**Radial finishing spindle for robots**

**Who and why**
- We build robot cells that grind and satin-finish castings and welded parts.
- We need a powered spindle that works with the rim of its wheel and yields square to its axis, because parts never lie exactly where the robot expects them.
- 50 a year. Build cost below €7,000 each, without the cabinet.

**Work**
- 4 N m at 6,000 rpm, 2.5 kW.
- Drums of 120 x 45 mm and other wheels up to 2 kg, on 12 mm shanks. One person changes them with hand spanners.
- Contact force set between 20 and 150 N, held within 15 N, in any attitude.
- At least 15 mm of yield. The wheel stays parallel to itself within 0.2 mm across 45 mm.
- It survives running off the edge of a part at full force.
- It reports wheel position, so that wear can be tracked, and warns before the travel ends.
- On a stop signal the wheel leaves the work.

**Limits**
- 20 kg with drum.
- 620 mm long, 220 wide and 230 high, with the 120 mm drum and without the cable.
- Abrasive grit and sparks, indoors, two shifts.

**It must fit**
- Robot adapter: four M8 on 98 x 44 mm, with two 6 mm dowels 98 mm apart on the centre line.
- Our guard: six M6 on a 91 mm circle, round a 69 mm opening.
- Cell supplies: 400 V three-phase drive, 24 V DC, air regulated from 0 to 5 bar.

**Maker**
- A small machine shop. There is no budget for moulds or patterns, and one fitter assembles each unit.

**Design reasoning**

**What the wheel asks for**

4 N m at 6,000 rpm (628 rad/s) is 2.5 kW. On a 60 mm radius it gives 67 N of cutting force, which suits 150 N of pressure at a grinding coefficient of about 0.4.

The second load is weight. Motor, its carrier, a 2 kg wheel and a share of the suspension come to about 13 kg, or 128 N. Upside down, the force device must supply 150 + 128 = 278 N at the wheel. Upright, at the lightest setting, it must hold back 108 N.

**Yielding without tilting**

A single swing arm is cheapest. Even with the full 620 mm as its radius, 15 mm of yield turns it by 15/620 rad, which is 1.1 mm across a 45 mm wheel. The limit is 0.2 mm.

A linear slide stays parallel, but it needs wipers against grit, and their drag adds in full to the contact force. In a parallelogram, friction acts on a 6 mm pin radius and reaches the wheel over a 120 mm link, so only a twentieth arrives. I choose the parallelogram: one wide upper link and two lower links, 120 mm between pivots. They swing from 8 degrees down to 2.5 degrees up: 120 x (sin 8 + sin 2.5) = 22 mm.

**Fitting it into the length and height**

An upright compact cylinder with its pins takes about 128 mm. Above the motor the stack would be 60 mm of wheel radius, 50 of motor, 15 of travel, 128 of cylinder and 22 of mounting plate: 275 mm, over the 230 allowed. So the housing stands behind the motor.

Carrier pivots behind the motor would add at least 106 mm and make the tool about 656 mm long. They go above and beside the motor instead, 112 and 116 mm behind the carrier's front face. The motor's middle is 115 mm behind that face, so its weight hardly adds to the pull along the links.

A straight motor plug would stand more than 150 mm from the centre, against 110 allowed. An angled socket lays it along the near wall. Its shell comes within 65.5 mm of the centre and the wall's face is at 68, so that wall has an 8 mm recess in which the plug rises.

**Making the force**

A spring changes force with travel and cannot correct for attitude. An electric actuator with a load cell strains the cost target. A low-friction double-acting cylinder, 32 mm bore and 25 mm stroke, uses the cell's air.

It works the upper link's tail 102 mm behind the pivot:
- Pushing at 5 bar: 0.5 x 804 = 402 N, or 342 N at the wheel. 278 is needed.
- Pulling: 0.5 x 691 = 345 N, or 293 N at the wheel. That lifts the 128 N weight off the work.

The pin travels 18.6 mm of the 25. Both arms belong to one link, so the ratio hardly changes over the travel.

**Pivots that live in grit**

150 N at the wheel acts 231 mm ahead of the carrier pivots, which are 103 mm apart in height: 150 x 231 / 103 = 336 N along the links. PTFE-lined bronze bushes on 12 mm pins run dry and cost little. At a friction of 0.1, four pivot lines give 4 x 0.1 x 336 x 6 / 120 = 7 N at the wheel; weight and the cylinder's reaction shift that by a few newtons.

The outer pivots are bought shoulder screws. 20 N m on an M10 gives about 10 kN on a shoulder ring of 26 mm², or 380 MPa. That would crush 6061, so each screw seats in a turned 42CrMo4 insert pressed into the plate.

Purge air at 0.5 bar runs through drilled galleries to the four front pivots, nearest the wheel. Each of these four has two short bushes with a gap between them for that air.

**Stops**

Running off an edge at 150 N from full height releases 150 x 0.022 = 3.3 J. A polyurethane pad on the upper link's tail lands on the 24 mm foot of an adjustable M12 x 1 screw in the roof. I estimate the blow at 2.4 kN, still to be tested. That is about 7 MPa on the pad and, 16 mm from the root of its land, about 95 MPa in the tail, so the root has a 4 mm radius. Going up, the lower links' tails meet polyurethane sleeves on steel posts.

**Plates instead of castings**

Fifty a year and no patterns rule out castings. Housing and cage are flat 6061-T6 plates, milled, anodised and screwed together. In steel the two housing walls alone would add 3.4 kg and take the tool past 20 kg.

Dowels locate most of the plates. Each is tight in one plate and slides in the other. In the roof, floor, mounting plate and front plate, the second seat of a pair is a slot 1 mm longer, so that hole spacing need not be exact.

The upper link is milled 6061. The lower links are 12 mm C45, both bush seats reamed in one set-up so that their lengths match. The side cover is laser-cut, the sensor bracket laser-cut and bent once; the axle, inserts, posts and stops are turned.

**Spindle line**

A belt would allow a smaller, faster motor but adds a guard and a wearing part. A catalogue servo motor of 4 N m at 6,000 rpm drives the wheel directly. It bolts to the 12 mm front plate, which also carries the guard and takes heat away.

A keyed extension of 16MnCr5, 88 mm long, carries an ER20 collet for the 12 mm shank. Its bore, end face and collet seat are ground in one holding for true running. It has flats 30 mm apart and the nut a 27 mm hexagon, so two spanners change the wheel. Pressure and cutting force together make 164 N. At the end of the 19 mm shaft's keyway, 125 mm from the wheel's middle, that gives 38 MPa of bending.

**Sensing, cables and hoses**

A sealed spring-return potentiometer bears on a button under the upper link and uses 10.7 of its 15 mm. A small board behind a sealed lid in the rear wall buffers the signal and warns 3 mm of wheel travel before the upper stop. The sensor's cable has a service loop, so the rear wall can be drawn out.

One hybrid cable serves the motor. Two 6 mm tubes feed the cylinder from inlets in the walls, and 4 mm hoses take purge air from the upper to the lower links.

**Assembly and service**

1. Press inserts, bushes and the first dowels while parts lie singly.
2. Build the cage round the motor and fit the extension.
3. Put sensor, floor and cylinder on the far wall, then close with the near wall.
4. Lower in the upper link; fit axle, side cover, rod pin and roof.
5. Slide in the carrier; add upper pivot screws, stops and lower links.
6. Fit mounting plate, inner tubes and sensor plug, then rear wall, outer hoses and motor plug; clamp the drum last.

The sensor is set from outside through slots in the far wall.

**Check against the brief**

- Power, speed, torque: met by the motor's rating, 4 N m at 6,000 rpm, in short cuts. In long heavy cuts its temperature sets the limit; whether the cage cools it enough isn't shown and must be worked out.
- Drum size, shank, wheel change: met, with a 12 mm collet and two spanners. A 2 kg wheel and the side load at this overhang: to be confirmed by the motor maker.
- Force range in any attitude: met, 342 N available for 278 pressing and 293 for 108 holding back. The cell's controller must correct the pressure for attitude.
- Force within 15 N: to be tested. Pivots take about 6 N upright and 10 N upside down; cylinder friction is unmeasured.
- Yield: met, 22 mm for the 15 asked, of which 19 come before the warning.
- Parallel within 0.2 mm: to be tested. Pivot play allows 0.28/103 x 45 = 0.12 mm when the load reverses; flexing adds to it.
- Running off an edge: to be tested. The blow also puts about 5 kN on the upper link's axle.
- Position and warning: met at the upper stop, 3 mm ahead. Towards the lower one the tool gives no warning: missed. The board needs a second threshold, unless the buyer agrees that the cell's controller warns from the position signal.
- Leaving the work on a stop: missed. The cylinder lifts the wheel while air and current are present, but nothing holds it up without them. Before release the tool needs a reserve of air that lifts the wheel off the work when air or current fails, and holds it there until the spindle stands still. Upright that takes 128 x 120 / 102 = 151 N, or at least 2.2 bar on the pulling side with the other side vented. Still to be worked out are the tank's volume, from the cylinder's stroke and leakage and the spindle's run-down time, the valves that switch over when either supply fails, and a place for them in the tool or the cell. The model doesn't have this reserve.
- Mass: met by estimate, 18.1 kg with the drum, for 20.
- Size: met, about 552 x 194 x 206 mm at the worst point of travel, within 620 x 220 x 230.
- Robot and guard faces: met, with M8 on 98 x 44 mm and M6 on a 91 mm circle.
- Supplies: met for 400 V and 24 V. The cell must give three separate air lines, two for the cylinder and one for purging; the buyer has yet to say whether it can.
- Grit over two shifts: to be tested. There are no bellows, and the two lower housing pivots are open and unpurged; their bushes are the likely first wear parts, and need seals or purge air if they wear too fast. Hoses and motor cable lie open to sparks; their jackets must be chosen for that.
- Cost: not costed. Flat plates, dry bushes, a catalogue motor and air instead of a load cell serve it. Parts and hours must be priced against the €7,000 before release.
- One fitter: to be tried on the first unit. The cage with its motor, about 10 kg, needs a prop while its pivot screws go in.

design.py (build123d, millimetres) builds the pieces and their assembly, and ends with product, the parts list, where each made piece names the folder of its shop programs. Its other words: bodies: what moves as one, the first standing still; joins: how the copies of a body hold; joints: a tree, each at 0 in the pose drawn; stops: copies that meet at the end of a range; loops: pins that close a linkage; followers: pushed along until they touch; cables: drawn only; order: each copy with the way it comes from, and how far; show: about six seconds of the product at work; stands: false if it is held, hung or bolted down; mounted: what a wall, door or bench holds; part_of: the larger machine; carries: the load of its use; yearly: how many are made in a year; spec: the ratings, loads, sizes and flows of such a product; drives: what moves each axis; tools: tool points with their payload. Part 1 of 3:

FILE: design.py
"""Robotic radial finishing spindle: a servo spindle in a cage that an air-loaded parallelogram carries."""
from collections import namedtuple
from math import atan2, cos, degrees, hypot, radians, sin, tan

from build123d import *


AHEAD, BEHIND, FAR, NEAR, UP, DOWN = (1, 0, 0), (-1, 0, 0), (0, 1, 0), (0, -1, 0), (0, 0, 1), (0, 0, -1)
SIDES = (-1, 1)  # near, far
ON = (Align.CENTER, Align.CENTER, Align.MIN)
UNDER = (Align.CENTER, Align.CENTER, Align.MAX)

# Outlines are corners (u, v) or (u, v, radius). Round pieces and bores are steps (diameter, length, lead-in chamfer), from the top down.
# A group of holes: "drill", "ream", "tap", "sink" (flat bottom) or "slot" (see slot_way); its mouths lie at the points, on a face that looks toward "out".
# A reamed hole's mouth is chamfered by "lead", or else by EDGE.
Holes = namedtuple("Holes", "kind size depth out points through lead", defaults=[False, None])

# ---- Threads and fits
G18 = 9.73  # ISO 228 G1/8
PITCH = {3: 0.5, 4: 0.7, 5: 0.8, 6: 1, 7: 1, 8: 1.25, G18: 0.907, 10: 1.5, 12: 1, 16: 1.5, 24: 1}
TAP_DRILL = {3: 2.5, 4: 3.3, 5: 4.2, 6: 5, 7: 6, 8: 6.8, G18: 8.8, 10: 8.5, 12: 11, 16: 14.5, 24: 23}
CLEAR = {3: 3.4, 4: 4.5, 6: 6.6, 8: 9}
CAP_HEAD = {3: (5.5, 2.5), 4: (7, 3), 6: (10, 5), 8: (13, 6)}  # ISO 4762: across, key
DRILL_POINT = 118
TAP_RUN_OUT, REAM_RUN_OUT, REAM_STOCK = 3, 2, 0.2  # pitches, mm, mm on the diameter
PLAY, PRESS, BOND_GAP = 0.04, 0.03, 0.06
LEAD, EDGE = 0.5, 0.3  # lead-in chamfers

# ---- Parallelogram
LINK_LENGTH, LINK_HEIGHT, LINK_NOSE = 120, 22, 13
DROOP, SWING = 8, 10.5  # the links' slope on the lower stop, and their travel: 22 mm at the wheel
PIVOT_D, BUSH_D, BUSH_FLANGE_D, BUSH_FLANGE, BUSH_PLAY = 12, 14, 20, 1, 0.03
BUSH_ROOT = 1  # ISO 3547: the largest radius under a flange. Each seat's mouth is chamfered by as much, so that the flange lies flat
PIVOT_BUSH_L, AXLE_BUSH_L = 6, 17  # a pair of short ones leaves a ring gap for the purge air
END_PLAY, END_FLOAT = 0.1, 0.25  # the upper link guides the cage sideways; the lower links and all screw heads stand clear
PIVOT_GAP, FLOAT_GAP = BUSH_FLANGE + END_PLAY, BUSH_FLANGE + END_FLOAT
# Each shoulder screw is centred by the pilot bore of a threaded steel seat, and bears on its floor with 380 MPa at 20 N m.
# The seats are pressed into reamed holes with retaining compound, so that no preload passes through aluminium
SEAT_D, SEAT_PRESS, SEAT_FLANGE_D, SEAT_PILOT, SEAT_THREAD = 16, 0.04, 19, PIVOT_D + 0.02, 10
LOWER_SHOULDER, UPPER_SHOULDER = 20, 25  # ISO 7379

# ---- Cage; its origin is where the spindle's axis leaves the front face
FRONT_T, SIDE_T, CAGE_HALF, CAGE_TOP, CAGE_TOP_T = 12, 13, 73, 80, 22
CAGE_INNER = CAGE_HALF - SIDE_T
NECK_HALF, FRONT_BOTTOM, EAR_TOP, EAR_BOTTOM = 50, -55, 40, -13
POST_FRONT, POST_REAR, LEG_FRONT, LEG_REAR, LEG_BOTTOM = -61, -96, -106, -128, -50
TONGUE_HALF, TONGUE_END, TOP_BEVEL, BEVEL_RUN_OUT = 34.5, -124, 2, 3
CAGE_UPPER, CAGE_LOWER = (-112, 69), (-116, -34)  # pivots (x, z)
CORNER = 3.5  # inside corners of the plates
FRONT_BORE, GUARD_CIRCLE = 69, 91
MOTOR_PILOT, MOTOR_PILOT_H, MOTOR_CIRCLE = 95, 3, 115  # IEC 60072 flange FF115
GROOVE_W, GROOVE_DEPTH = 13, 3
POST_SCREW = (-79, CAGE_TOP - CAGE_TOP_T / 2)
EAR_Y, EAR_SCREWS, EAR_DOWEL, BROW_Y = CAGE_HALF - SIDE_T / 2, (30, -2), 14, 39
DOWEL_D, DOWEL_L = 5, 16
# A dowel is tight in one plate and slides into the other. Of a pair, the second has a slot there, which takes up the scatter of their distance
DOWEL_SLIP, DOWEL_FLOAT, DOWEL_DEPTH = DOWEL_D + 0.02, 1, 9
TOP_DOWEL_Y, TOP_DOWEL_DEPTH = 27, 10  # two blind dowels locate the cage top on the front plate


def both_halves(half):
    """A whole outline from the half at +u."""
    return half + [(-u, *rest) for u, *rest in reversed(half)]


def box_outline(u0, v0, u1, v1, radius=0):
    return [(u0, v0, radius), (u1, v0, radius), (u1, v1, radius), (u0, v1, radius)]


def bolt_circle(diameter, count, start):
    return [(diameter / 2 * cos(radians(start + 360 * k / count)), diameter / 2 * sin(radians(start + 360 * k / count))) for k in range(count)]


def four(u, v):
    return [(a * u, b * v) for a in SIDES for b in SIDES]


def dowel_seats(depth, out, first, second):
    """A round hole and a slot for a pair of dowels that lie level."""
    return [Holes("ream", DOWEL_SLIP, depth, out, [first]), Holes("slot", DOWEL_SLIP, depth, out, [second])]


def swung(origin, along, above, angle):
    """The point that lies along and above a line which rises from origin at that angle."""
    a = radians(angle)
    return origin[0] + along * cos(a) - above * sin(a), origin[1] + along * sin(a) + above * cos(a)


MOTOR_BOLTS = bolt_circle(MOTOR_CIRCLE, 4, 45)
FRONT_SCREWS = [(0, s * BROW_Y, POST_SCREW[1]) for s in SIDES] + [(0, s * EAR_Y, z) for s in SIDES for z in EAR_SCREWS]
TOP_DOWELS = [(-FRONT_T, s * TOP_DOWEL_Y, POST_SCREW[1]) for s in SIDES]
FRONT_OUTLINE = both_halves([(NECK_HALF, FRONT_BOTTOM, 14), (NECK_HALF, EAR_BOTTOM, 8), (CAGE_HALF, EAR_BOTTOM), (CAGE_HALF, EAR_TOP),
                             (NECK_HALF, EAR_TOP, 8), (NECK_HALF, CAGE_TOP, 2)])
FRONT_STEPS = [(FRONT_BORE, FRONT_T - MOTOR_PILOT_H - LEAD, 0), (MOTOR_PILOT, MOTOR_PILOT_H + LEAD, EDGE)]
FRONT_HOLES = [Holes("drill", CLEAR[6], FRONT_T, AHEAD, FRONT_SCREWS, True),
               Holes("ream", DOWEL_SLIP, FRONT_T, AHEAD, [(0, s * EAR_Y, EAR_DOWEL) for s in SIDES], True),
               *dowel_seats(DOWEL_L - TOP_DOWEL_DEPTH + LEAD, BEHIND, *TOP_DOWELS),
               Holes("tap", 8, FRONT_T, AHEAD, [(0, y, z) for y, z in MOTOR_BOLTS], True),
               Holes("tap", 6, FRONT_T, AHEAD, [(0, y, z) for y, z in bolt_circle(GUARD_CIRCLE, 6, 30)], True)]
CAGE_TOP_OUTLINE = [(x, y, r) for y, x, r in both_halves([(CAGE_INNER, -FRONT_T, 0), (CAGE_INNER, POST_REAR, 0),
                                                          (TONGUE_HALF, POST_REAR, CORNER), (TONGUE_HALF, TONGUE_END, 0)])]
CAGE_POCKET, CAGE_POCKET_DEPTH = box_outline(-96, -30, -28, 30, 8), 16
CAGE_TOP_HOLES = [Holes("tap", 6, 15, AHEAD, [(-FRONT_T, s * BROW_Y, POST_SCREW[1]) for s in SIDES]),
                  *[Holes("tap", 6, 12, (0, s, 0), [(POST_SCREW[0], s * CAGE_INNER, POST_SCREW[1])]) for s in SIDES],
                  Holes("ream", DOWEL_D, TOP_DOWEL_DEPTH, AHEAD, TOP_DOWELS),
                  Holes("ream", SEAT_D, 2 * TONGUE_HALF, NEAR, [(CAGE_UPPER[0], -TONGUE_HALF, CAGE_UPPER[1])], True)]
CAGE_SIDE_OUTLINE = [(-FRONT_T, EAR_BOTTOM), (-FRONT_T, EAR_TOP), (POST_FRONT, EAR_TOP, 5), (POST_FRONT, CAGE_TOP), (POST_REAR, CAGE_TOP),
                     (POST_REAR, EAR_TOP, CORNER), (LEG_REAR, EAR_TOP), (LEG_REAR, LEG_BOTTOM), (LEG_FRONT, LEG_BOTTOM), (LEG_FRONT, EAR_BOTTOM, CORNER)]
CAGE_SIDE_HOLES = {s: [Holes("tap", 6, 15, AHEAD, [(-FRONT_T, s * EAR_Y, z) for z in EAR_SCREWS]),
                       Holes("ream", DOWEL_D, DOWEL_DEPTH, AHEAD, [(-FRONT_T, s * EAR_Y, EAR_DOWEL)]),
                       Holes("drill", CLEAR[6], SIDE_T - GROOVE_DEPTH, (0, s, 0), [(POST_SCREW[0], s * (CAGE_HALF - GROOVE_DEPTH), POST_SCREW[1])], True),
                       Holes("ream", SEAT_D, SIDE_T, (0, s, 0), [(CAGE_LOWER[0], s * CAGE_HALF, CAGE_LOWER[1])], True)] for s in SIDES}

# ---- Housing; its origin is the middle of the mounting plate's lower front edge
WALL_T, HOUSING_HALF, CROSS_T = 13, 68, 12
HOUSING_INNER, WALL_Y = HOUSING_HALF - WALL_T, HOUSING_HALF - WALL_T / 2
WALL_FRONT, WALL_REAR, WALL_BOTTOM = -25, -192, -174
BROW_ROOT, BROW_RISE = {-1: -46, 1: -60}, 12  # the near wall is cut back higher, for the motor socket
MOUNT_LENGTH, MOUNT_T, MOUNT_SINK = 154, 22, 7
MOUNT_SCREWS, MOUNT_DOWEL = (-16, -124), -70
ROBOT_PITCH = (98, 44)  # four M8 and two dowel holes for the robot's adapter
UPPER_PIVOT = (-36, -38)
LOWER_PIVOT = (UPPER_PIVOT[0] + CAGE_LOWER[0] - CAGE_UPPER[0], UPPER_PIVOT[1] + CAGE_LOWER[1] - CAGE_UPPER[1])
ROOF_FRONT, ROOF_SCREWS, ROOF_DOWELS, ROOF_Z = -23, (-31, -92, -153), (-52, -134), -CROSS_T / 2
FLOOR_FRONT, FLOOR_SCREWS, FLOOR_DOWELS, FLOOR_Z = -50, (-60, -150), (-78, -132), WALL_BOTTOM + CROSS_T / 2
REAR_T, REAR_WEB, REAR_PLAY = 25, 6, 0.1  # the rear wall slides out backward
REAR_FACE, REAR_SCREWS = WALL_REAR + REAR_T, [(WALL_REAR + REAR_T / 2, s * 35) for s in SIDES]
RECESS_REAR, RECESS_TOP, RECESS_BOTTOM, RECESS_DEPTH, COVER_T = -126, -27, -126, 8, 1
COVER_FACE = HOUSING_HALF - RECESS_DEPTH + COVER_T
WINDOW = box_outline(-118, -110, -56, -58, 7)  # under the cover, for the sensor, its plug and the air tubes
AXLE_SEAT, AXLE_HOLE, AXLE_WASHER_T = 7, 8.4, 1.6  # a blind seat in the far wall
COVER_SCREWS = [(-114, -116), (-74, -116)]
ROD_ARM, ACCESS_D = 102, 15
ROD_PIN_D, ROD_PIN_L, ROD_PIN_SINK = 8, 30, 3  # a shoulder screw that passes the access hole
ROD_PIN = swung(UPPER_PIVOT, -ROD_ARM, 0, -DROOP)
TRUNNION, TRUNNION_D, TRUNNION_L = (-138, -69), 6, 24
AIR_INLET = (-158, -140)
SLEEVE_D, SLEEVE_L, SLEEVE_ARM = 18, 19, 62
STOP_POST_D, STOP_POST_FOOT, STOP_POST_SINK = 14, 13, 2  # the steel core of the sleeve stands in a counterbore
STOP_SLEEVE = swung(LOWER_PIVOT, -SLEEVE_ARM, -(LINK_HEIGHT + SLEEVE_D) / 2, SWING - DROOP)
SLEEVE_STEPS, SLEEVE_BORE = [(SLEEVE_D, SLEEVE_L, LEAD)], [(STOP_POST_D, SLEEVE_L, EDGE)]
STOP_POST_STEPS = [(STOP_POST_D - BOND_GAP, SLEEVE_L + STOP_POST_SINK, EDGE)]
STOP_POST_BORE = [(11, SLEEVE_L - STOP_POST_FOOT, 0), (CLEAR[6], STOP_POST_FOOT + STOP_POST_SINK, 0)]
STOP_X, STOP_FACE, STOP_D, STOP_L, STOP_FOOT_D, STOP_FOOT_T = -167, -18, 12, 22, 24, 4  # M12 x 1, with a foot that covers the pad
STOP_HEX, STOP_HEX_D, STOP_HEX_L, STOP_NECK, THREAD_RELIEF = 8, 9.5, 5, 10.5, 2
STOP_STEPS = [(STOP_HEX_D, STOP_HEX_L, LEAD), (STOP_D, STOP_L, 0.7), (STOP_FOOT_D, STOP_FOOT_T, LEAD)]
STOP_HEIGHT = STOP_HEX_L + STOP_L + STOP_FOOT_T
SENSOR_X, SENSOR_Y, SHELF_TOP, SENSOR_CABLE_Z = -95, 36, -72, -118
BRACKET_T, BRACKET_W, BRACKET_SHELF, BRACKET_LEG, BRACKET_HOLE = 2.5, 40, 29, 42, 12.5
BRACKET_NUT_X, BRACKET_NUT_Z, CLINCH_HOLE, WASHER_T = 13, -32, 5.4, 0.8
BRACKET_SLOT = 9  # in the far wall, so that the sensor is set from outside
OUTLET_TURN, SENSOR_SOCKET_L, LEAD_PLUG_L = 20, 9, 22  # the sensor's lead, and its M8 connector
BAY_Z, BAY_W, BAY_H, BAY_DEPTH = -110, 92, 44, REAR_T - REAR_WEB  # the board's bay in the rear wall
LID_W, LID_H, LID_T, SENSOR_PLUG_AT = 104, 64, 5, (30, -9)
SEAL_CORD, SEAL_GROOVE_W, SEAL_GROOVE_DEPTH, SEAL_INSET, BAY_CORNER = 2, 2.5, 1.6, 2.5, 8  # the lid squeezes its O-ring by 20 %
BOARD_W, BOARD_H, BOARD_T, BOARD_X, BOARD_LIFT, LUG_HALF = 56, 36, 1.6, -10, 3, 4  # the board lies on four lugs of the bay's floor
BOARD_PITCH = (48, 28)
LID_SCREWS, BOARD_SCREWS = four(46, 27), four(BOARD_PITCH[0] / 2, BOARD_PITCH[1] / 2)
BOARD_SUPPLY_X, BOARD_SENSOR_X, HEADER_PITCH = -22, 22, 2.5  # the two JST XH headers

WALL_OUTLINE = {s: [(0, 0), (WALL_REAR, 0), (WALL_REAR, WALL_BOTTOM), (WALL_FRONT, WALL_BOTTOM), (WALL_FRONT, BROW_ROOT[s], 7), (0, BROW_ROOT[s] + BROW_RISE)] for s in SIDES}
RECESS_OUTLINE = [(RECESS_REAR, RECESS_TOP, 7), (RECESS_REAR, RECESS_BOTTOM, 7), (-10, RECESS_BOTTOM, 7), (-10, BROW_ROOT[-1] + 2, 7),
                  (WALL_FRONT - 1, BROW_ROOT[-1] + 2), (WALL_FRONT - 1, RECESS_TOP, 10)]  # room for the motor plug to rise
COVER_OUTLINE = [(RECESS_REAR + LEAD, RECESS_TOP - LEAD, 7), (RECESS_REAR + LEAD, RECESS_BOTTOM + LEAD, 7),
                 (WALL_FRONT - 1 - LEAD, RECESS_BOTTOM + LEAD, 2), (WALL_FRONT - 1 - LEAD, RECESS_TOP - LEAD, 10)]
WALL_SCREWS = [(x, FLOOR_Z) for x in FLOOR_SCREWS] + [(x, ROOF_Z) for x in ROOF_SCREWS]
WALL_DOWELS = [(x, FLOOR_Z) for x in FLOOR_DOWELS] + [(x, ROOF_Z) for x in ROOF_DOWELS]
BRACKET_SCREWS = [(SENSOR_X + s * BRACKET_NUT_X, SHELF_TOP + BRACKET_NUT_Z) for s in SIDES]


def at_y(y, points):
    return [(x, y, z) for x, z in points]


def at_z(z, points):
    return [(x, y, z) for x, y in points]


WALL_HOLES = {s: [Holes("drill", CLEAR[6], WALL_T, (0, s, 0), at_y(s * HOUSING_HALF, WALL_SCREWS), True),
                  Holes("ream", DOWEL_D, WALL_T, (0, s, 0), at_y(s * HOUSING_HALF, WALL_DOWELS), True),
                  Holes("drill", ACCESS_D, WALL_T, (0, s, 0), at_y(s * HOUSING_HALF, [ROD_PIN]), True),
                  Holes("ream", TRUNNION_D - PRESS, WALL_T, (0, s, 0), at_y(s * HOUSING_HALF, [TRUNNION]), True),
                  Holes("ream", SEAT_D, WALL_T, (0, s, 0), at_y(s * HOUSING_HALF, [LOWER_PIVOT]), True),
                  Holes("tap", 6, WALL_T, (0, s, 0), at_y(s * HOUSING_HALF, [STOP_SLEEVE]), True),
                  Holes("sink", STOP_POST_D, STOP_POST_SINK, (0, s, 0), at_y(s * HOUSING_HALF, [STOP_SLEEVE])),
                  Holes("tap", G18, WALL_T, (0, s, 0), at_y(s * HOUSING_HALF, [AIR_INLET]), True),
                  Holes("tap", 6, 17, UP, [(x, s * WALL_Y, 0) for x in MOUNT_SCREWS]),
                  Holes("ream", DOWEL_D, DOWEL_DEPTH, UP, [(MOUNT_DOWEL, s * WALL_Y, 0)])] for s in SIDES}
WALL_HOLES[-1] += [Holes("ream", PIVOT_D, WALL_T - RECESS_DEPTH, NEAR, at_y(RECESS_DEPTH - HOUSING_HALF, [UPPER_PIVOT]), True),
                   Holes("tap", 3, WALL_T - RECESS_DEPTH, NEAR, at_y(RECESS_DEPTH - HOUSING_HALF, COVER_SCREWS), True)]
WALL_HOLES[1] += [Holes("sink", PIVOT_D, AXLE_SEAT, NEAR, at_y(HOUSING_INNER, [UPPER_PIVOT])),
                  Holes("drill", AXLE_HOLE, WALL_T, FAR, at_y(HOUSING_HALF, [UPPER_PIVOT]), True)]
MOUNT_OUTLINE = box_outline(-MOUNT_LENGTH, -HOUSING_HALF, 0, HOUSING_HALF)
MOUNT_POCKET, MOUNT_POCKET_DEPTH = box_outline(-114, -47, -40, 47, 8), 13
MOUNT_BOLTS, MOUNT_DOWELS = [(x, s * WALL_Y) for s in SIDES for x in MOUNT_SCREWS], [(MOUNT_DOWEL, s * WALL_Y) for s in SIDES]
MOUNT_HOLES = [Holes("drill", CLEAR[6], MOUNT_T, UP, at_z(MOUNT_T, MOUNT_BOLTS), True),
               Holes("sink", 11, MOUNT_SINK, UP, at_z(MOUNT_T, MOUNT_BOLTS)),
               Holes("ream", DOWEL_SLIP, MOUNT_T, UP, at_z(MOUNT_T, MOUNT_DOWELS), True),
               Holes("slot", DOWEL_SLIP, DOWEL_DEPTH, DOWN, at_z(0, MOUNT_DOWELS[1:])),  # takes up the scatter of the walls' distance
               Holes("tap", 8, MOUNT_T, UP, [(x - MOUNT_LENGTH / 2, y, MOUNT_T) for x, y in four(ROBOT_PITCH[0] / 2, ROBOT_PITCH[1] / 2)], True),
               Holes("ream", 6, MOUNT_T, UP, [((s * ROBOT_PITCH[0] - MOUNT_LENGTH) / 2, 0, MOUNT_T) for s in SIDES], True)]
ROOF_OUTLINE = box_outline(WALL_REAR, -HOUSING_INNER, ROOF_FRONT, HOUSING_INNER)
ROOF_POCKET, CROSS_POCKET_DEPTH = box_outline(-156, -30, -40, 30, 8), 7  # clears the upper link's tail
ROOF_HOLES = [Holes("tap", STOP_D, CROSS_T, DOWN, [(STOP_X, 0, -CROSS_T)], True),
              Holes("drill", CLEAR[6], CROSS_T, DOWN, at_z(-CROSS_T, REAR_SCREWS), True),
              *[Holes("tap", 6, 14, (0, s, 0), [(x, s * HOUSING_INNER, ROOF_Z) for x in ROOF_SCREWS]) for s in SIDES],
              *[seat for s in SIDES for seat in dowel_seats(DOWEL_DEPTH, (0, s, 0), *[(x, s * HOUSING_INNER, ROOF_Z) for x in ROOF_DOWELS])]]
FLOOR_OUTLINE = box_outline(WALL_REAR, -HOUSING_INNER, FLOOR_FRONT, HOUSING_INNER)
FLOOR_POCKET = box_outline(-164, -30, -62, 30, 8)
FLOOR_HOLES = [Holes("drill", CLEAR[6], CROSS_T, UP, at_z(WALL_BOTTOM + CROSS_T, REAR_SCREWS), True),
               *[Holes("tap", 6, 14, (0, s, 0), [(x, s * HOUSING_INNER, FLOOR_Z) for x in FLOOR_SCREWS]) for s in SIDES],
               *[seat for s in SIDES for seat in dowel_seats(DOWEL_DEPTH, (0, s, 0), *[(x, s * HOUSING_INNER, FLOOR_Z) for x in FLOOR_DOWELS])]]
REAR_OUTLINE = box_outline(REAR_PLAY - HOUSING_INNER, WALL_BOTTOM + CROSS_T, HOUSING_INNER - REAR_PLAY, -CROSS_T - REAR_PLAY)
REAR_POCKETS = [box_outline(-48, -82, 48, -38, 8), box_outline(-27, -50, 27, -4, 8), box_outline(-27, -156, 27, -138, 8)]  # the second clears the link's tail
BAY_OUTLINE = box_outline(-BAY_W / 2, BAY_Z - BAY_H / 2, BAY_W / 2, BAY_Z + BAY_H / 2, BAY_CORNER)
LUG_NEAR, LUG_FAR, LUG_TIP, LUG_ROOT = BOARD_X - BOARD_PITCH[0] / 2, BOARD_X + BOARD_PITCH[0] / 2, BOARD_PITCH[1] / 2 - LUG_HALF, 4.5
BAY_FLOOR = [(y, BAY_Z + z, r) for z, y, r in both_halves([
    (LUG_TIP, -BAY_W / 2, LUG_ROOT), (LUG_TIP, LUG_NEAR + LUG_HALF, 3), (BAY_H / 2, LUG_NEAR + LUG_HALF, LUG_ROOT), (BAY_H / 2, LUG_FAR - LUG_HALF, LUG_ROOT),
    (LUG_TIP, LUG_FAR - LUG_HALF, 3), (LUG_TIP, LUG_FAR + LUG_HALF, 3), (BAY_H / 2, LUG_FAR + LUG_HALF, LUG_ROOT), (BAY_H / 2, BAY_W / 2, BAY_CORNER)])]
SEAL_LINE = (BAY_W + 2 * SEAL_INSET, BAY_H + 2 * SEAL_INSET, BAY_CORNER + SEAL_INSET)  # the groove's middle: width, height, corner
REAR_HOLES = [Holes("tap", 6, 15, UP, at_z(-CROSS_T - REAR_PLAY, REAR_SCREWS)),
              Holes("tap", 6, 15, DOWN, at_z(WALL_BOTTOM + CROSS_T, REAR_SCREWS)),
              Holes("tap", 16, REAR_WEB, AHEAD, [(REAR_FACE, SENSOR_Y, SENSOR_CABLE_Z)], True),  # M16 x 1.5 for an M8 panel socket
              Holes("tap", 3, 5.5, BEHIND, [(WALL_REAR + BAY_DEPTH - BOARD_LIFT, BOARD_X + y, BAY_Z + z) for y, z in BOARD_SCREWS]),
              Holes("tap", 4, 9, BEHIND, [(WALL_REAR, y, BAY_Z + z) for y, z in LID_SCREWS])]
LID_OUTLINE = box_outline(-LID_W / 2, -LID_H / 2, LID_W / 2, LID_H / 2, 5)
LID_HOLES = [Holes("drill", CLEAR[4], LID_T, UP, at_z(LID_T, LID_SCREWS), True),
             Holes("tap", 16, LID_T, UP, at_z(LID_T, [SENSOR_PLUG_AT]), True)]  # M16 x 1.5 for an M12 panel plug
# The far screw alone holds the axle, in its seat. The near end slides in its wall, and its screw only holds the side cover
AXLE_LENGTH = HOUSING_HALF - RECESS_DEPTH + HOUSING_INNER + AXLE_SEAT
AXLE_STEPS = [(PIVOT_D - PLAY, AXLE_LENGTH, EDGE)]
AXLE_HOLES = [Holes("tap", 8, 16, UP, [(0, 0, 0)]), Holes("tap", 8, 16, DOWN, [(0, 0, -AXLE_LENGTH)])]

# ---- Links; the origin of each is on its housing pivot, with x toward the cage
LINK_HALF, LINK_END = LINK_HEIGHT / 2, LINK_LENGTH + LINK_NOSE
UPPER_HALF, FORK_HALF, FORK_ROOT, NOSE_BEVEL = 53, 38, 102, 3
HUB_HALF, HUB_FLAT, HUB_FOOT = HOUSING_INNER - PIVOT_GAP, 11, 16  # a low boss under each axle bush
SHOULDER_END, TAIL_HALF, TAIL_END = -72, 22, -146
# The pad's land is level when the link lies on its stop. Its root is rounded, since it takes the blow when the wheel runs off the work
LEVEL, LAND_START, LAND_ROOT, PAD_D, PAD_T, PAD_SINK = Rot(0, -DROOP, 0), -115, 4, 22, 8, 2
PAD_X, LAND_Z = STOP_X - UPPER_PIVOT[0], STOP_FACE - UPPER_PIVOT[1] - PAD_T + PAD_SINK
EYE_SLOT = box_outline(-ROD_ARM - 17, -6.3, -ROD_ARM + 17, 6.3, 4.5)
LINK_POCKETS, LINK_POCKET_DEPTH = [box_outline(16, -42, 70, 42, 8), box_outline(-46, -42, -16, 42, 8)], 13
GALLERY_X, FORK_Y, TIE_HOLE_X = 90, (UPPER_HALF + FORK_HALF) / 2, 74
LABEL_X, LABEL_W, LABEL_H, LABEL_T, LABEL_RIVETS, RIVET_D = 58, 46, 60, 0.5, four(20, 27), 2
TARGET_X, TARGET_T, TARGET_SHANK = -59, 3, 6
TARGET_STEPS = [(14, TARGET_T, EDGE), (TARGET_SHANK + PRESS, 7, LEAD)]
UPPER_OUTLINE = [(x, y, r) for y, x, r in both_halves([(FORK_HALF, FORK_ROOT, 4.5), (FORK_HALF, LINK_END, 0), (UPPER_HALF, LINK_END, 0),
                                                       (UPPER_HALF, HUB_FOOT, 0), (HUB_HALF, HUB_FLAT, 0), (HUB_HALF, -HUB_FLAT, 0), (UPPER_HALF, -HUB_FOOT, 0),
                                                       (UPPER_HALF, SHOULDER_END, 4), (TAIL_HALF, SHOULDER_END, 10), (TAIL_HALF, TAIL_END, 6)])]
# The purge galleries feed the four cage pivots, which are nearest to the grit
UPPER_HOLES = [*[Holes("drill", 13, HUB_HALF + 1, (0, s, 0), [(0, s * HUB_HALF, 0)]) for s in SIDES],
               *[Holes("ream", BUSH_D, AXLE_BUSH_L, (0, s, 0), [(0, s * HUB_HALF, 0)], lead=BUSH_ROOT) for s in SIDES],
               *[Holes("ream", BUSH_D, UPPER_HALF - FORK_HALF, (0, s, 0), [(LINK_LENGTH, s * UPPER_HALF, 0)], True, lead=BUSH_ROOT) for s in SIDES],
               *[Holes("drill", TAP_DRILL[7], UPPER_HALF + 1, (0, s, 0), [(GALLERY_X, s * UPPER_HALF, 0)]) for s in SIDES],
               *[Holes("tap", 7, 7, (0, s, 0), [(GALLERY_X, s * UPPER_HALF, 0)]) for s in SIDES],
               *[Holes("tap", 4, 6, (0, s, 0), [(TIE_HOLE_X, s * UPPER_HALF, 2)]) for s in SIDES],
               Holes("drill", TAP_DRILL[6], LINK_END - GALLERY_X, AHEAD, [(LINK_END, s * FORK_Y, 0) for s in SIDES]),
               Holes("tap", 6, 9, AHEAD, [(LINK_END, s * FORK_Y, 0) for s in SIDES]),
               Holes("sink", 14, ROD_PIN_SINK, NEAR, [(-ROD_ARM, -TAIL_HALF, 0)]),
               Holes("ream", ROD_PIN_D, ROD_PIN_SINK + ROD_PIN_L + LEAD, NEAR, [(-ROD_ARM, -TAIL_HALF, 0)]),
               Holes("tap", 6, 10, FAR, [(-ROD_ARM, TAIL_HALF, 0)], True),
               Holes("tap", 5, 7, UP, [(GALLERY_X, 0, LINK_HALF)]),
               Holes("drill", RIVET_D, 6, UP, [(LABEL_X + x, y, LINK_HALF) for x, y in LABEL_RIVETS]),
               Holes("ream", TARGET_SHANK, 8, DOWN, [(TARGET_X, SENSOR_Y, -LINK_HALF)])]
PAD_STEPS = [(PAD_D - 0.2, PAD_T, LEAD)]
LOWER_W, LOWER_TAIL, LOWER_FEED = 12, -76, 85
SEAT_PROUD, SIDE_SEAT_FLANGE, TONGUE_SEAT_L = 0.5, 5, 20  # the bushes' flanges run on the seats' faces
LOWER_FACE, UPPER_FACE = CAGE_HALF + SEAT_PROUD, FORK_HALF - PIVOT_GAP
LOWER_Y = LOWER_FACE + FLOAT_GAP + LOWER_W / 2
LOWER_PILOT, UPPER_PILOT = LOWER_SHOULDER - LOWER_W - 2 * FLOAT_GAP, UPPER_SHOULDER - (UPPER_HALF + FLOAT_GAP - UPPER_FACE)
WALL_SEAT = [(SEAT_FLANGE_D, LOWER_FACE - HOUSING_HALF, EDGE), (SEAT_D + SEAT_PRESS, WALL_T, LEAD)]
SIDE_SEAT = [(SEAT_D + SEAT_PRESS, SIDE_T + SEAT_PROUD, EDGE), (SEAT_FLANGE_D, SIDE_SEAT_FLANGE, EDGE)]
TONGUE_SEAT = [(SEAT_FLANGE_D, UPPER_FACE - TONGUE_HALF, LEAD), (SEAT_D + SEAT_PRESS, TONGUE_SEAT_L, LEAD)]
LOWER_OUTLINE = [(LOWER_TAIL, -LINK_HALF, 1), (LINK_END, -LINK_HALF, 7), (LINK_END, LINK_HALF, 7), (LOWER_TAIL, LINK_HALF, 1)]
LOWER_HOLES = [Holes("ream", BUSH_D, LOWER_W, NEAR, [(x, -LOWER_W / 2, 0) for x in (0, LINK_LENGTH)], True, lead=BUSH_ROOT),
               Holes("drill", TAP_DRILL[6], LINK_END - LOWER_FEED, AHEAD, [(LINK_END, 0, 0)]),
               Holes("tap", 6, 9, AHEAD, [(LINK_END, 0, 0)]),
               Holes("tap", 5, 7, UP, [(LOWER_FEED, 0, LINK_HALF)])]
PURGE_FITTING_L, ELBOW_REACH, ELBOW_LEG = 18, 12, 19

# ---- Force cylinder, ISO 21287 32 x 25, and its yoke; the origin is on the trunnion's axis
CYLINDER_BORE, CYLINDER_W, CYLINDER_L, CYLINDER_STROKE, CYLINDER_BOLTS = 32, 47, 69, 25, four(16.25, 16.25)
CYLINDER_CAP, PISTON_T, ROD_D, ROD_STAND, PORT_INSET = 16, 12, 12, 7, 8.5
ROD_END_L, ROD_END_THREAD = 42, 12  # DIN ISO 12240-4 series K, size 8
YOKE_TOP, YOKE_BOTTOM, YOKE_HALF, YOKE_ARM = 8, -14, 24, 10
YOKE_OUTLINE = both_halves([(YOKE_ARM, -HUB_HALF, 2), (YOKE_ARM, -YOKE_HALF, 8), (YOKE_HALF, -YOKE_HALF, 4),
                            (YOKE_HALF, YOKE_HALF, 4), (YOKE_ARM, YOKE_HALF, 8), (YOKE_ARM, HUB_HALF, 2)])
YOKE_SINK, YOKE_BUSH_D, YOKE_BUSH_FLANGE_D, YOKE_BUSH_L = 8, 8, 12, 8
YOKE_HOLES = [Holes("drill", 20, YOKE_TOP - YOKE_BOTTOM, UP, [(0, 0, YOKE_TOP)], True),
              Holes("drill", CLEAR[6], YOKE_TOP - YOKE_BOTTOM, UP, at_z(YOKE_TOP, CYLINDER_BOLTS), True),
              Holes("sink", 11, YOKE_SINK, UP, at_z(YOKE_TOP, CYLINDER_BOLTS)),
              *[Holes("ream", YOKE_BUSH_D, 12, (0, s, 0), [(0, s * HUB_HALF, 0)], lead=BUSH_ROOT) for s in SIDES]]
ROD_REACH = hypot(ROD_PIN[0] - TRUNNION[0], ROD_PIN[1] - TRUNNION[1])
ROD_LEAN = degrees(atan2(ROD_PIN[0] - TRUNNION[0], ROD_PIN[1] - TRUNNION[1]))
ROD_FACE = ROD_REACH - ROD_END_L + ROD_END_THREAD
PORTS = (YOKE_BOTTOM - PORT_INSET, YOKE_BOTTOM - CYLINDER_L + PORT_INSET)  # lifts the wheel, presses the wheel
AIR_FITTING_L, AIR_ELBOW_REACH, AIR_ELBOW_LEG = 16, 13, 20

# ---- Wear sensor
SENSOR_D, SENSOR_L, SENSOR_NECK, WIPER_L, PLUNGER_D, PLUNGER_L = 16, 48, 12, 2, 5, 40
SENSOR_FACE = SHELF_TOP - BRACKET_T
PLUNGER_BALL = UPPER_PIVOT[1] + (UPPER_PIVOT[0] - SENSOR_X) * tan(radians(DROOP)) - (LINK_HALF + TARGET_T + PLUNGER_D / 2) / cos(radians(DROOP))

# ---- Servo motor, bought; z runs toward the drum, and the origin is on its flange's face
MOTOR_HALF, MOTOR_FLAT, FLUTE_R = 50, 33, 7.5  # the corners are fluted for the flange screws
MOTOR_L, FLANGE_T, MOTOR_SEAMS, SEAM_W, SEAM_DEPTH = 206, 10, (-30, -146, -192), 0.6, 0.4  # bells, stator housing and resolver cover
MOTOR_SECTION = both_halves([(MOTOR_FLAT, -MOTOR_HALF, 2), (MOTOR_FLAT, -MOTOR_FLAT, FLUTE_R), (MOTOR_HALF, -MOTOR_FLAT, 2),
                             (MOTOR_HALF, MOTOR_FLAT, 2), (MOTOR_FLAT, MOTOR_FLAT, FLUTE_R), (MOTOR_FLAT, MOTOR_HALF, 2)])
FLANGE_OUTLINE = box_outline(-MOTOR_HALF, -MOTOR_HALF, MOTOR_HALF, MOTOR_HALF, 9)
MOTOR_COVER_SCREWS = four(16, 44)
SHAFT_D, SHAFT_NOSE, SHAFT_TAP = 19, 40, 17  # IEC 60072 shaft end 19 x 40 with DIN 332 D M6
KEY_W, KEY_L, KEY_Z, KEY_SUNK, KEY_PROUD = 6, 32, 20, 3.5, 2.8  # DIN 6885 A 6 x 6 x 32
FRONT_JOURNAL, REAR_JOURNAL, JOURNAL_L, ROTOR_D, ROTOR_L = 25, 20, 48, 50, 80  # bearings, seal, winding and resolver are left undrawn
SLINGER_D, SLINGER_T, SLINGER_GAP = 50, 2, 0.5  # it runs within the pilot's recess, as a labyrinth ahead of the shaft seal
SHAFT_STEPS = [(SHAFT_D, SHAFT_NOSE, 1), (FRONT_JOURNAL, JOURNAL_L, EDGE), (ROTOR_D, ROTOR_L, LEAD), (REAR_JOURNAL, JOURNAL_L, LEAD)]
MOTOR_ROOM = [(SLINGER_D + 2 * SLINGER_GAP, MOTOR_PILOT_H + SLINGER_GAP, 0), (FRONT_JOURNAL + PLAY, JOURNAL_L - SLINGER_GAP - END_PLAY, 0),
              (ROTOR_D + 2, ROTOR_L + 2 * END_PLAY, 0), (REAR_JOURNAL + PLAY, JOURNAL_L, 0)]
SOCKET_AT, SOCKET_RISE, SOCKET_REACH, SOCKET_D, SOCKET_BARREL, SOCKET_FLANGE = (-MOTOR_HALF, 8, -171), 20, 30, 27, 26, 3
SOCKET_SCREWS, SOCKET_GROOVES = four(10, 16.5), (-32, -16, 0, 16, 32)
SOCKET_PLACE = Plane(SOCKET_AT, x_dir=UP, z_dir=BEHIND).location * Rot(0, 0, -SOCKET_RISE)
PLUG_PLACE = SOCKET_PLACE * Plane((-SOCKET_BARREL, 0, SOCKET_REACH), z_dir=BEHIND).location
PLUG_STEPS = [(28, 24, 2), (26, 1.5, 0), (29, 50, LEAD), (26, 1.5, 0), (29, 27, 1)]  # M23: cable nut, shell, coupling nut
PLUG_L, PLUG_THREAD, PLUG_THREAD_L, CABLE_D = sum(step[1] for step in PLUG_STEPS), 23, 12, 14

# ---- Extension, collet and drum
SPINDLE_ANGLE = 235
SLINGER_BORE = SHAFT_D + 0.02  # bored over: the shaft is bought
SLINGER_HOLES = [Holes("ream", SLINGER_BORE, SLINGER_T, UP, [(0, 0, SLINGER_T)], True)]
EXTENSION_D, EXTENSION_BODY, COLLAR_D, COLLAR_L, NOSE_THREAD, NOSE_THREAD_L, NECK_D = 34, 64, 27, 5, 24, 17, 22.5  # M24 x 1
EXTENSION_L = EXTENSION_BODY + COLLAR_L + THREAD_RELIEF + NOSE_THREAD_L
EXTENSION_STEPS = [(NOSE_THREAD, NOSE_THREAD_L + THREAD_RELIEF, 0.7), (COLLAR_D, COLLAR_L, LEAD), (EXTENSION_D, EXTENSION_BODY, 1.5)]
COLLET_D, COLLET_TAPER, THROAT_D = 20, 8, 14  # DIN 6499 ER20 seat
CONE_L = (COLLET_D - THROAT_D) / 2 / tan(radians(COLLET_TAPER))
SCREW_SEAT, WEB_T, KEYWAY_RELIEF, KEYWAY_L = 40, 8, 8, 32
# ISO 286 H6 on the motor's k6 shaft end, slid on warm. Bore, end face and collet seat are ground in one holding, so that the wheel runs true
EXTENSION_BORE = [(THROAT_D, SCREW_SEAT, 0), (CLEAR[6], WEB_T, 0), (26, KEYWAY_RELIEF, 0), (SHAFT_D, KEYWAY_L, 0)]
FLATS, FLATS_L = 30, 9
# Motor (with half a key), nut and drum come balanced. This drilling, opposite the keyway, takes out the 7 g mm that the key leaves unfilled
EXTENSION_HOLES = [Holes("sink", 6, 2.2, BEHIND, [(-EXTENSION_D / 2, 0, -SCREW_SEAT - WEB_T / 2)])]
NUT_D, NUT_FRONT, NUT_BACK, NUT_BEVEL, NUT_FLATS, NUT_FLATS_L, NUT_THREAD_L = 30, 12, -11, 2, 27, 15, 13
COLLET_LIP, COLLET_GROOVE, GROOVE_BACK, GROOVE_FRONT = 10.5, 8.8, 2.5, 5  # DIN 6499: radii of lip and groove, and the groove's flanks
COLLET_FACE = [(7.6, 11.5), (COLLET_LIP, 6.5)]  # DIN 6499: the 30 degree cone that the nut presses
EXTRACTOR_D, EXTRACTOR_OFFSET, EXTRACTOR_PLAY = 20.6, 0.6, 0.3  # the nut's eccentric ring reaches 0.8 behind the lip, and draws the collet when undone
NUT_OUTSIDE = [(NUT_D / 2 - NUT_BEVEL, NUT_FRONT), (NUT_D / 2, NUT_FRONT - NUT_BEVEL), (NUT_D / 2, NUT_BACK + 1), (NUT_D / 2 - 1, NUT_BACK)]
NUT_BORE = [(COLLET_FACE[0][0], NUT_FRONT), *COLLET_FACE, (TAP_DRILL[NOSE_THREAD] / 2, COLLET_FACE[1][1]), (TAP_DRILL[NOSE_THREAD] / 2, NUT_BACK)]
NOSE_Z = SLINGER_T + EXTENSION_L
DRUM_D, DRUM_W, DRUM_Z, ABRASIVE_T, HUB_D, HUB_DOME = 120, 45, 106.5, 1, 78, 5
SLEEVE_GRIP, RIM_LEAD = 0.01, 1.5  # at rest the sleeve slides on with 15 to 55 N
RIM_D = DRUM_D - 2 * ABRASIVE_T + SLEEVE_GRIP
SLOT_COUNT, SLOT_W, SLOT_L, SLOT_SLANT, SEAM_PITCH, SEAM_ANGLE = 30, 1.2, 18, 25, 72, 20
ARBOR_D, ARBOR_SEAT, ARBOR_SEAT_L = 12, 16, 30
ARBOR_STEPS = [(ARBOR_SEAT, ARBOR_SEAT_L, 1), (24, 3, EDGE), (ARBOR_D, 40, 1)]
HUB_BOSS, HUB_HOLLOW, HUB_HOLLOW_DEPTH = 30, 68, 38
HUB_SIDE, DOME_R = [(HUB_D / 2, 0), (HUB_D / 2, DRUM_W)], (HUB_D ** 2 / 4 + HUB_DOME ** 2) / (2 * HUB_DOME)
HUB_DIMPLES = [(-25, -18), (-5, -34)]  # balancing drillings in the dome
HUB_HOLES = [Holes("sink", ARBOR_SEAT, ARBOR_SEAT_L, DOWN, [(0, 0, 0)])]


# ---- Sketches and features that the pieces share
def sketch(outline, plane=Plane.XY):
    """The outline on that plane, with its corners rounded."""
    points = [corner[:2] for corner in outline]
    clockwise = sum(a[0] * b[1] - b[0] * a[1] for a, b in zip(points, points[1:] + points[:1])) < 0
    with BuildSketch(plane) as face:
        Polygon(*(points[::-1] if clockwise else points), align=None)
        for u, v, *radius in outline:
            if radius and radius[0]:
                fillet(face.vertices().sort_by_distance((u, v, 0))[0], radius[0])
    return face.sketch


def contour(steps, top=0, bore=False):
    """The points (radius, z) along a stepped shaft or bore; every edge that stands out has its step's lead-in."""
    points, way, z = [], -1 if bore else 1, top
    for k, (d, length, lead) in enumerate(steps):
        first = lead and (k == 0 or way * (d - steps[k - 1][0]) > 0)
        last = lead and (k == len(steps) - 1 or way * (d - steps[k + 1][0]) > 0)
        points += [(d / 2 - way * lead, z), (d / 2, z - lead)] if first else [(d / 2, z)]
        z -= length
        points += [(d / 2, z + lead), (d / 2 - way * lead, z)] if last else [(d / 2, z)]
    return points


def half_section(points, plane=Plane.XZ):
    """What lies between a contour and its axis."""
    return sketch([(0, points[0][1]), *points, (0, points[-1][1])], plane)


def pilot_hole(holes):
    """Diameter and depth of the drilled hole that comes first."""
    if holes.kind == "tap":
        return TAP_DRILL[holes.size], holes.depth + TAP_RUN_OUT * PITCH[holes.size]
    if holes.kind == "ream":
        return round(holes.size - (REAM_STOCK if holes.size <= 13 else LEAD), 1), holes.depth + REAM_RUN_OUT
    return holes.size, holes.depth


def slot_way(holes):
    """Slots lie level in an upright face, and from near to far in a level one."""
    return FAR if holes.out in (UP, DOWN) else tuple(Vector(UP).cross(Vector(holes.out)))


def slot_outline(holes, wider=0):
    """A group's slots on their face."""
    with BuildSketch(*[Plane(point, x_dir=slot_way(holes), z_dir=holes.out) for point in holes.points]) as face:
        SlotCenterToCenter(DOWEL_FLOAT, holes.size + wider)
    return face.sketch


def countersink(diameter, width):
    """Chamfers a bore's mouth at each of the current places."""
    Cone(diameter / 2, diameter / 2 + width, width, align=UNDER, mode=Mode.SUBTRACT)


def drill(groups):
    """Cuts groups of holes into the part that is being built; blind ones end in the drill's point."""
    for holes in groups:
        if holes.kind == "slot":
            extrude(slot_outline(holes), -holes.depth, mode=Mode.SUBTRACT)
            extrude(slot_outline(holes, 2 * EDGE), -EDGE, taper=45, mode=Mode.SUBTRACT)
            continue
        mouths = [Plane(point, z_dir=holes.out) for point in holes.points]
        with Locations(*mouths):
            Cylinder(holes.size / 2, holes.depth, align=UNDER, mode=Mode.SUBTRACT)
            if holes.kind == "ream":
                countersink(holes.size, holes.lead or EDGE)
            if not holes.through and holes.kind != "sink":
                d, depth = pilot_hole(holes)
                Cylinder(d / 2, depth, align=UNDER, mode=Mode.SUBTRACT)
                with Locations((0, 0, -depth)):
                    Cone(0, d / 2, d / 2 / tan(radians(DRILL_POINT / 2)), align=UNDER, mode=Mode.SUBTRACT)


def hexagon(across_flats, z=0):
    with BuildSketch(Plane.XY.offset(z)) as face:
        RegularPolygon(across_flats / 2, 6, major_radius=False)
    return face.sketch


def side_plane(y):
    """The plane at y with u along x and v along z; its normal points to -y."""
    return Plane.XZ.offset(-y)


# ---- Housing
def make_mounting_plate():
    with BuildPart() as plate:
        extrude(sketch(MOUNT_OUTLINE), MOUNT_T)
        extrude(sketch(MOUNT_POCKET), MOUNT_POCKET_DEPTH, mode=Mode.SUBTRACT)
        drill(MOUNT_HOLES)
    return plate.part


def make_near_wall():
    with BuildPart() as wall:
        extrude(sketch(WALL_OUTLINE[-1], side_plane(-HOUSING_INNER)), WALL_T)
        extrude(sketch(RECESS_OUTLINE, side_plane(-HOUSING_HALF)), -RECESS_DEPTH, mode=Mode.SUBTRACT)
        extrude(sketch(WINDOW, side_plane(-HOUSING_INNER)), WALL_T, mode=Mode.SUBTRACT)
        drill(WALL_HOLES[-1])
    return wall.part


def make_far_wall():
    with BuildPart() as wall:
        extrude(sketch(WALL_OUTLINE[1], side_plane(HOUSING_HALF)), WALL_T)
        with BuildSketch(side_plane(HOUSING_HALF)):
            with Locations(*BRACKET_SCREWS):
                SlotOverall(BRACKET_SLOT, CLEAR[4], rotation=90)
        extrude(amount=WALL_T, mode=Mode.SUBTRACT)
        drill(WALL_HOLES[1])
    return wall.part


def make_roof():
    with BuildPart() as roof:
        extrude(sketch(ROOF_OUTLINE), -CROSS_T)
        extrude(sketch(ROOF_POCKET, Plane.XY.offset(-CROSS_T)), CROSS_POCKET_DEPTH, mode=Mode.SUBTRACT)
        drill(ROOF_HOLES)
    return roof.part


def make_floor():
    top = Plane.XY.offset(WALL_BOTTOM + CROSS_T)
    with BuildPart() as floor:
        extrude(sketch(FLOOR_OUTLINE, top), -CROSS_T)
        extrude(sketch(FLOOR_POCKET, top), -CROSS_POCKET_DEPTH, mode=Mode.SUBTRACT)
        drill(FLOOR_HOLES)
    return floor.part


def make_rear_wall():
    with BuildPart() as wall:
        extrude(sketch(REAR_OUTLINE, Plane.YZ.offset(WALL_REAR)), REAR_T)
        extrude(sketch(BAY_OUTLINE, Plane.YZ.offset(WALL_REAR)), BAY_DEPTH - BOARD_LIFT, mode=Mode.SUBTRACT)
        extrude(sketch(BAY_FLOOR, Plane.YZ.offset(WALL_REAR + BAY_DEPTH)), -BOARD_LIFT, mode=Mode.SUBTRACT)
        width, height, corner = SEAL_LINE
        with BuildSketch(Plane.YZ.offset(WALL_REAR)):
            with Locations((0, BAY_Z)):
                RectangleRounded(width + SEAL_GROOVE_W, height + SEAL_GROOVE_W, corner + SEAL_GROOVE_W / 2)
                RectangleRounded(width - SEAL_GROOVE_W, height - SEAL_GROOVE_W, corner - SEAL_GROOVE_W / 2, mode=Mode.SUBTRACT)
        extrude(amount=SEAL_GROOVE_DEPTH, mode=Mode.SUBTRACT)
        for pocket in REAR_POCKETS:
            extrude(sketch(pocket, Plane.YZ.offset(REAR_FACE)), -BAY_DEPTH, mode=Mode.SUBTRACT)
        drill(REAR_HOLES)
    return wall.part


def make_side_cover():
    with BuildPart() as cover:
        extrude(sketch(COVER_OUTLINE), COVER_T)
        with Locations(UPPER_PIVOT):
            Hole(CLEAR[8] / 2)
        with Locations(*COVER_SCREWS):
            Hole(CLEAR[3] / 2)
    return cover.part


def make_pivot_axle():
    with BuildPart() as axle:
        revolve(half_section(contour(AXLE_STEPS)), Axis.Z)
        drill(AXLE_HOLES)
    return axle.part


def ring(steps, bore, top=0):
    """A turned ring whose top face lies at that height."""
    with BuildPart() as body:
        revolve(half_section(contour(steps, top)), Axis.Z)
        revolve(half_section(contour(bore, top, bore=True)), Axis.Z, mode=Mode.SUBTRACT)
    return body.part


def pivot_seat(steps, pilot):
    """The origin is on the face that the link's bush runs on."""
    return ring(steps, [(SEAT_PILOT, pilot, EDGE), (SEAT_THREAD, steps[0][1] + steps[1][1] - pilot, 0)])


def make_wall_seat():
    return pivot_seat(WALL_SEAT, LOWER_PILOT)


def make_side_seat():
    return pivot_seat(SIDE_SEAT, LOWER_PILOT)


def make_tongue_seat():
    return pivot_seat(TONGUE_SEAT, UPPER_PILOT)


def make_stop_screw():
    """The origin is on the foot's face."""
    with BuildPart() as screw:
        revolve(half_section(contour(STOP_STEPS, STOP_HEIGHT)), Axis.Z)
        revolve(sketch(box_outline(STOP_NECK / 2, STOP_FOOT_T, STOP_D, STOP_FOOT_T + THREAD_RELIEF), Plane.XZ), Axis.Z, mode=Mode.SUBTRACT)
        with BuildSketch(Plane.XY.offset(STOP_HEIGHT)):
            Circle(STOP_D)
            RegularPolygon(STOP_HEX / 2, 6, major_radius=False, mode=Mode.SUBTRACT)
        extrude(amount=-STOP_HEX_L, mode=Mode.SUBTRACT)
    return screw.part


def make_stop_post():
    return ring(STOP_POST_STEPS, STOP_POST_BORE, SLEEVE_L)


def make_stop_sleeve():
    return ring(SLEEVE_STEPS, SLEEVE_BORE, SLEEVE_L)


def make_cylinder_yoke():
    with BuildPart() as yoke:
        extrude(sketch(YOKE_OUTLINE, Plane.XY.offset(YOKE_BOTTOM)), YOKE_TOP - YOKE_BOTTOM)
        drill(YOKE_HOLES)
    return yoke.part


def make_sensor_bracket():
    """An angle; the origin is where the wall's face meets the shelf's top."""
    t = BRACKET_T
    angle = [(0, 0, 2 * t), (-BRACKET_SHELF, 0), (-BRACKET_SHELF, -t), (-t, -t, t), (-t, -BRACKET_LEG), (0, -BRACKET_LEG)]
    with BuildPart() as bracket:
        extrude(sketch(angle, Plane.YZ), BRACKET_W / 2, both=True)
        with Locations((0, SENSOR_Y - HOUSING_INNER)):
            Hole(BRACKET_HOLE / 2)
        with BuildSketch(Plane.XZ):
            with Locations(*[(s * BRACKET_NUT_X, BRACKET_NUT_Z) for s in SIDES]):
                Circle(CLINCH_HOLE / 2)
        extrude(amount=t, mode=Mode.SUBTRACT)
    return bracket.part


def make_board_lid():
    with BuildPart() as lid:
        extrude(sketch(LID_OUTLINE), LID_T)
        drill(LID_HOLES)
    return lid.part


def make_sensor_board():
    with BuildPart() as board:
        Box(BOARD_W, BOARD_H, BOARD_T, align=ON)
        with Locations(*BOARD_SCREWS):
            Hole(3.2 / 2)
    return board.part

# ---- Links
def make_upper_link():
    with BuildPart() as link:
        extrude(sketch(UPPER_OUTLINE, Plane.XY.offset(-LINK_HALF)), LINK_HEIGHT)
        chamfer(link.edges().filter_by(Axis.Y).group_by(Axis.X)[-1], NOSE_BEVEL)
        with Locations(LEVEL * Pos(LAND_START, 0, LAND_Z)):
            Box(2 * PAD_D, 2 * UPPER_HALF, LINK_HEIGHT, align=(Align.MAX, Align.CENTER, Align.MIN), mode=Mode.SUBTRACT)
        fillet(link.edges().sort_by_distance((LEVEL * Pos(LAND_START, 0, LAND_Z)).position)[0], LAND_ROOT)
        with Locations(LEVEL * Pos(PAD_X, 0, LAND_Z)):
            Cylinder(PAD_D / 2, PAD_SINK, align=UNDER, mode=Mode.SUBTRACT)
        extrude(sketch(EYE_SLOT), LINK_HALF, both=True, mode=Mode.SUBTRACT)
        for pocket in LINK_POCKETS:
            extrude(sketch(pocket, Plane.XY.offset(-LINK_HALF)), LINK_POCKET_DEPTH, mode=Mode.SUBTRACT)
        drill(UPPER_HOLES)
        with Locations(*inward(FORK_HALF, [(LINK_LENGTH, 0)])):
            countersink(BUSH_D, BUSH_ROOT)
    return link.part


def make_lower_link():
    with BuildPart() as link:
        extrude(sketch(LOWER_OUTLINE, side_plane(LOWER_W / 2)), LOWER_W)
        drill(LOWER_HOLES)
        with Locations(*on_sides(LOWER_W / 2, [(0, 0), (LINK_LENGTH, 0)], [1])):
            countersink(BUSH_D, BUSH_ROOT)
    return link.part


def make_rating_plate():
    with BuildPart() as plate:
        with BuildSketch():
            RectangleRounded(LABEL_W, LABEL_H, 2)
            with Locations(*LABEL_RIVETS):
                Circle(RIVET_D / 2 + 0.1, mode=Mode.SUBTRACT)
        extrude(amount=LABEL_T)
    return plate.part


def make_stop_pad():
    with BuildPart() as pad:
        revolve(half_section(contour(PAD_STEPS, PAD_T)), Axis.Z)
    return pad.part


def make_sensor_target():
    with BuildPart() as target:
        revolve(half_section(contour(TARGET_STEPS, TARGET_T)), Axis.Z)
    return target.part


# ---- Cage
def make_front_plate():
    with BuildPart() as plate:
        extrude(sketch(FRONT_OUTLINE, Plane.YZ), -FRONT_T)
        revolve(half_section(contour(FRONT_STEPS, bore=True), Plane.YX), Axis.X, mode=Mode.SUBTRACT)
        drill(FRONT_HOLES)
    return plate.part


def make_cage_top():
    with BuildPart() as top:
        extrude(sketch(CAGE_TOP_OUTLINE, Plane.XY.offset(CAGE_TOP)), -CAGE_TOP_T)
        for s in SIDES:  # the bevels run out behind the posts' front faces
            y = s * (CAGE_INNER + BEVEL_RUN_OUT - TOP_BEVEL)
            vee = [(y, CAGE_TOP - BEVEL_RUN_OUT), (y + BEVEL_RUN_OUT, CAGE_TOP), (y - BEVEL_RUN_OUT, CAGE_TOP)]
            extrude(sketch(vee, Plane.YZ.offset(POST_FRONT)), -POST_FRONT, mode=Mode.SUBTRACT)
            with Locations((POST_FRONT, y, CAGE_TOP)):
                Cone(0, BEVEL_RUN_OUT, BEVEL_RUN_OUT, align=UNDER, mode=Mode.SUBTRACT)
        extrude(sketch(CAGE_POCKET, Plane.XY.offset(CAGE_TOP - CAGE_TOP_T)), CAGE_POCKET_DEPTH, mode=Mode.SUBTRACT)
        drill(CAGE_TOP_HOLES)
    return top.part


def cage_side(side):
    outer = side_plane(side * CAGE_HALF)
    with BuildPart() as plate:
        extrude(sketch(CAGE_SIDE_OUTLINE, outer), side * SIDE_T)
        with BuildSketch(outer):
            with Locations(((POST_FRONT + POST_REAR) / 2, POST_SCREW[1])):
                Rectangle(POST_FRONT - POST_REAR, GROOVE_W)
        extrude(amount=side * GROOVE_DEPTH, mode=Mode.SUBTRACT)
        drill(CAGE_SIDE_HOLES[side])
    return plate.part


def make_near_cage_side():
    return cage_side(-1)


def make_far_cage_side():
    return cage_side(1)


# ---- Extension
def make_slinger():
    with BuildPart() as slinger:
        Cylinder(SLINGER_D / 2, SLINGER_T, align=ON)
        drill(SLINGER_HOLES)
    return slinger.part


def make_extension():
    """The origin is the middle of the collet seat's mouth."""
    with BuildPart() as extension:
        revolve(half_section(contour(EXTENSION_STEPS)), Axis.Z)
        revolve(sketch(box_outline(NECK_D / 2, -NOSE_THREAD_L - THREAD_RELIEF, NOSE_THREAD, -NOSE_THREAD_L), Plane.XZ), Axis.Z, mode=Mode.SUBTRACT)
        revolve(half_section(contour(EXTENSION_BORE, bore=True)), Axis.Z, mode=Mode.SUBTRACT)
        Cone(THROAT_D / 2, COLLET_D / 2, CONE_L, align=UNDER, mode=Mode.SUBTRACT)
        with Locations((0, 0, -EXTENSION_L)):
            Cone(SHAFT_D / 2 + LEAD, SHAFT_D / 2, LEAD, align=ON, mode=Mode.SUBTRACT)
            Box(SHAFT_D / 2 + KEY_PROUD, KEY_W, KEYWAY_L, align=(Align.MIN, Align.CENTER, Align.MIN), mode=Mode.SUBTRACT)
        with Locations(*[(s * (FLATS + EXTENSION_D) / 2, 0, EXTENSION_BODY - EXTENSION_L) for s in SIDES]):
            Box(EXTENSION_D, EXTENSION_D, FLATS_L, align=UNDER, mode=Mode.SUBTRACT)
        drill(EXTENSION_HOLES)
    return extension.part


# ---- Bought units
def tube(outside, inside, length):
    with BuildPart() as body:
        Cylinder(outside / 2, length, align=ON)
        Hole(inside / 2)
    return body.part


def make_bush(bore, outside, flange, length):
    """ISO 3547, with its bore as pressed in; the origin is under the flange."""
    with BuildPart() as bush:
        add(ring([(flange, BUSH_FLANGE, 0), (outside + PRESS, length - BUSH_FLANGE, EDGE)], [(bore + BUSH_PLAY, length, 0.2)], BUSH_FLANGE))
        fillet(bush.edges().filter_by(GeomType.CIRCLE).filter_by_position(Axis.Z, -EDGE, EDGE).sort_by(SortBy.RADIUS)[0], BUSH_ROOT)
    return bush.part
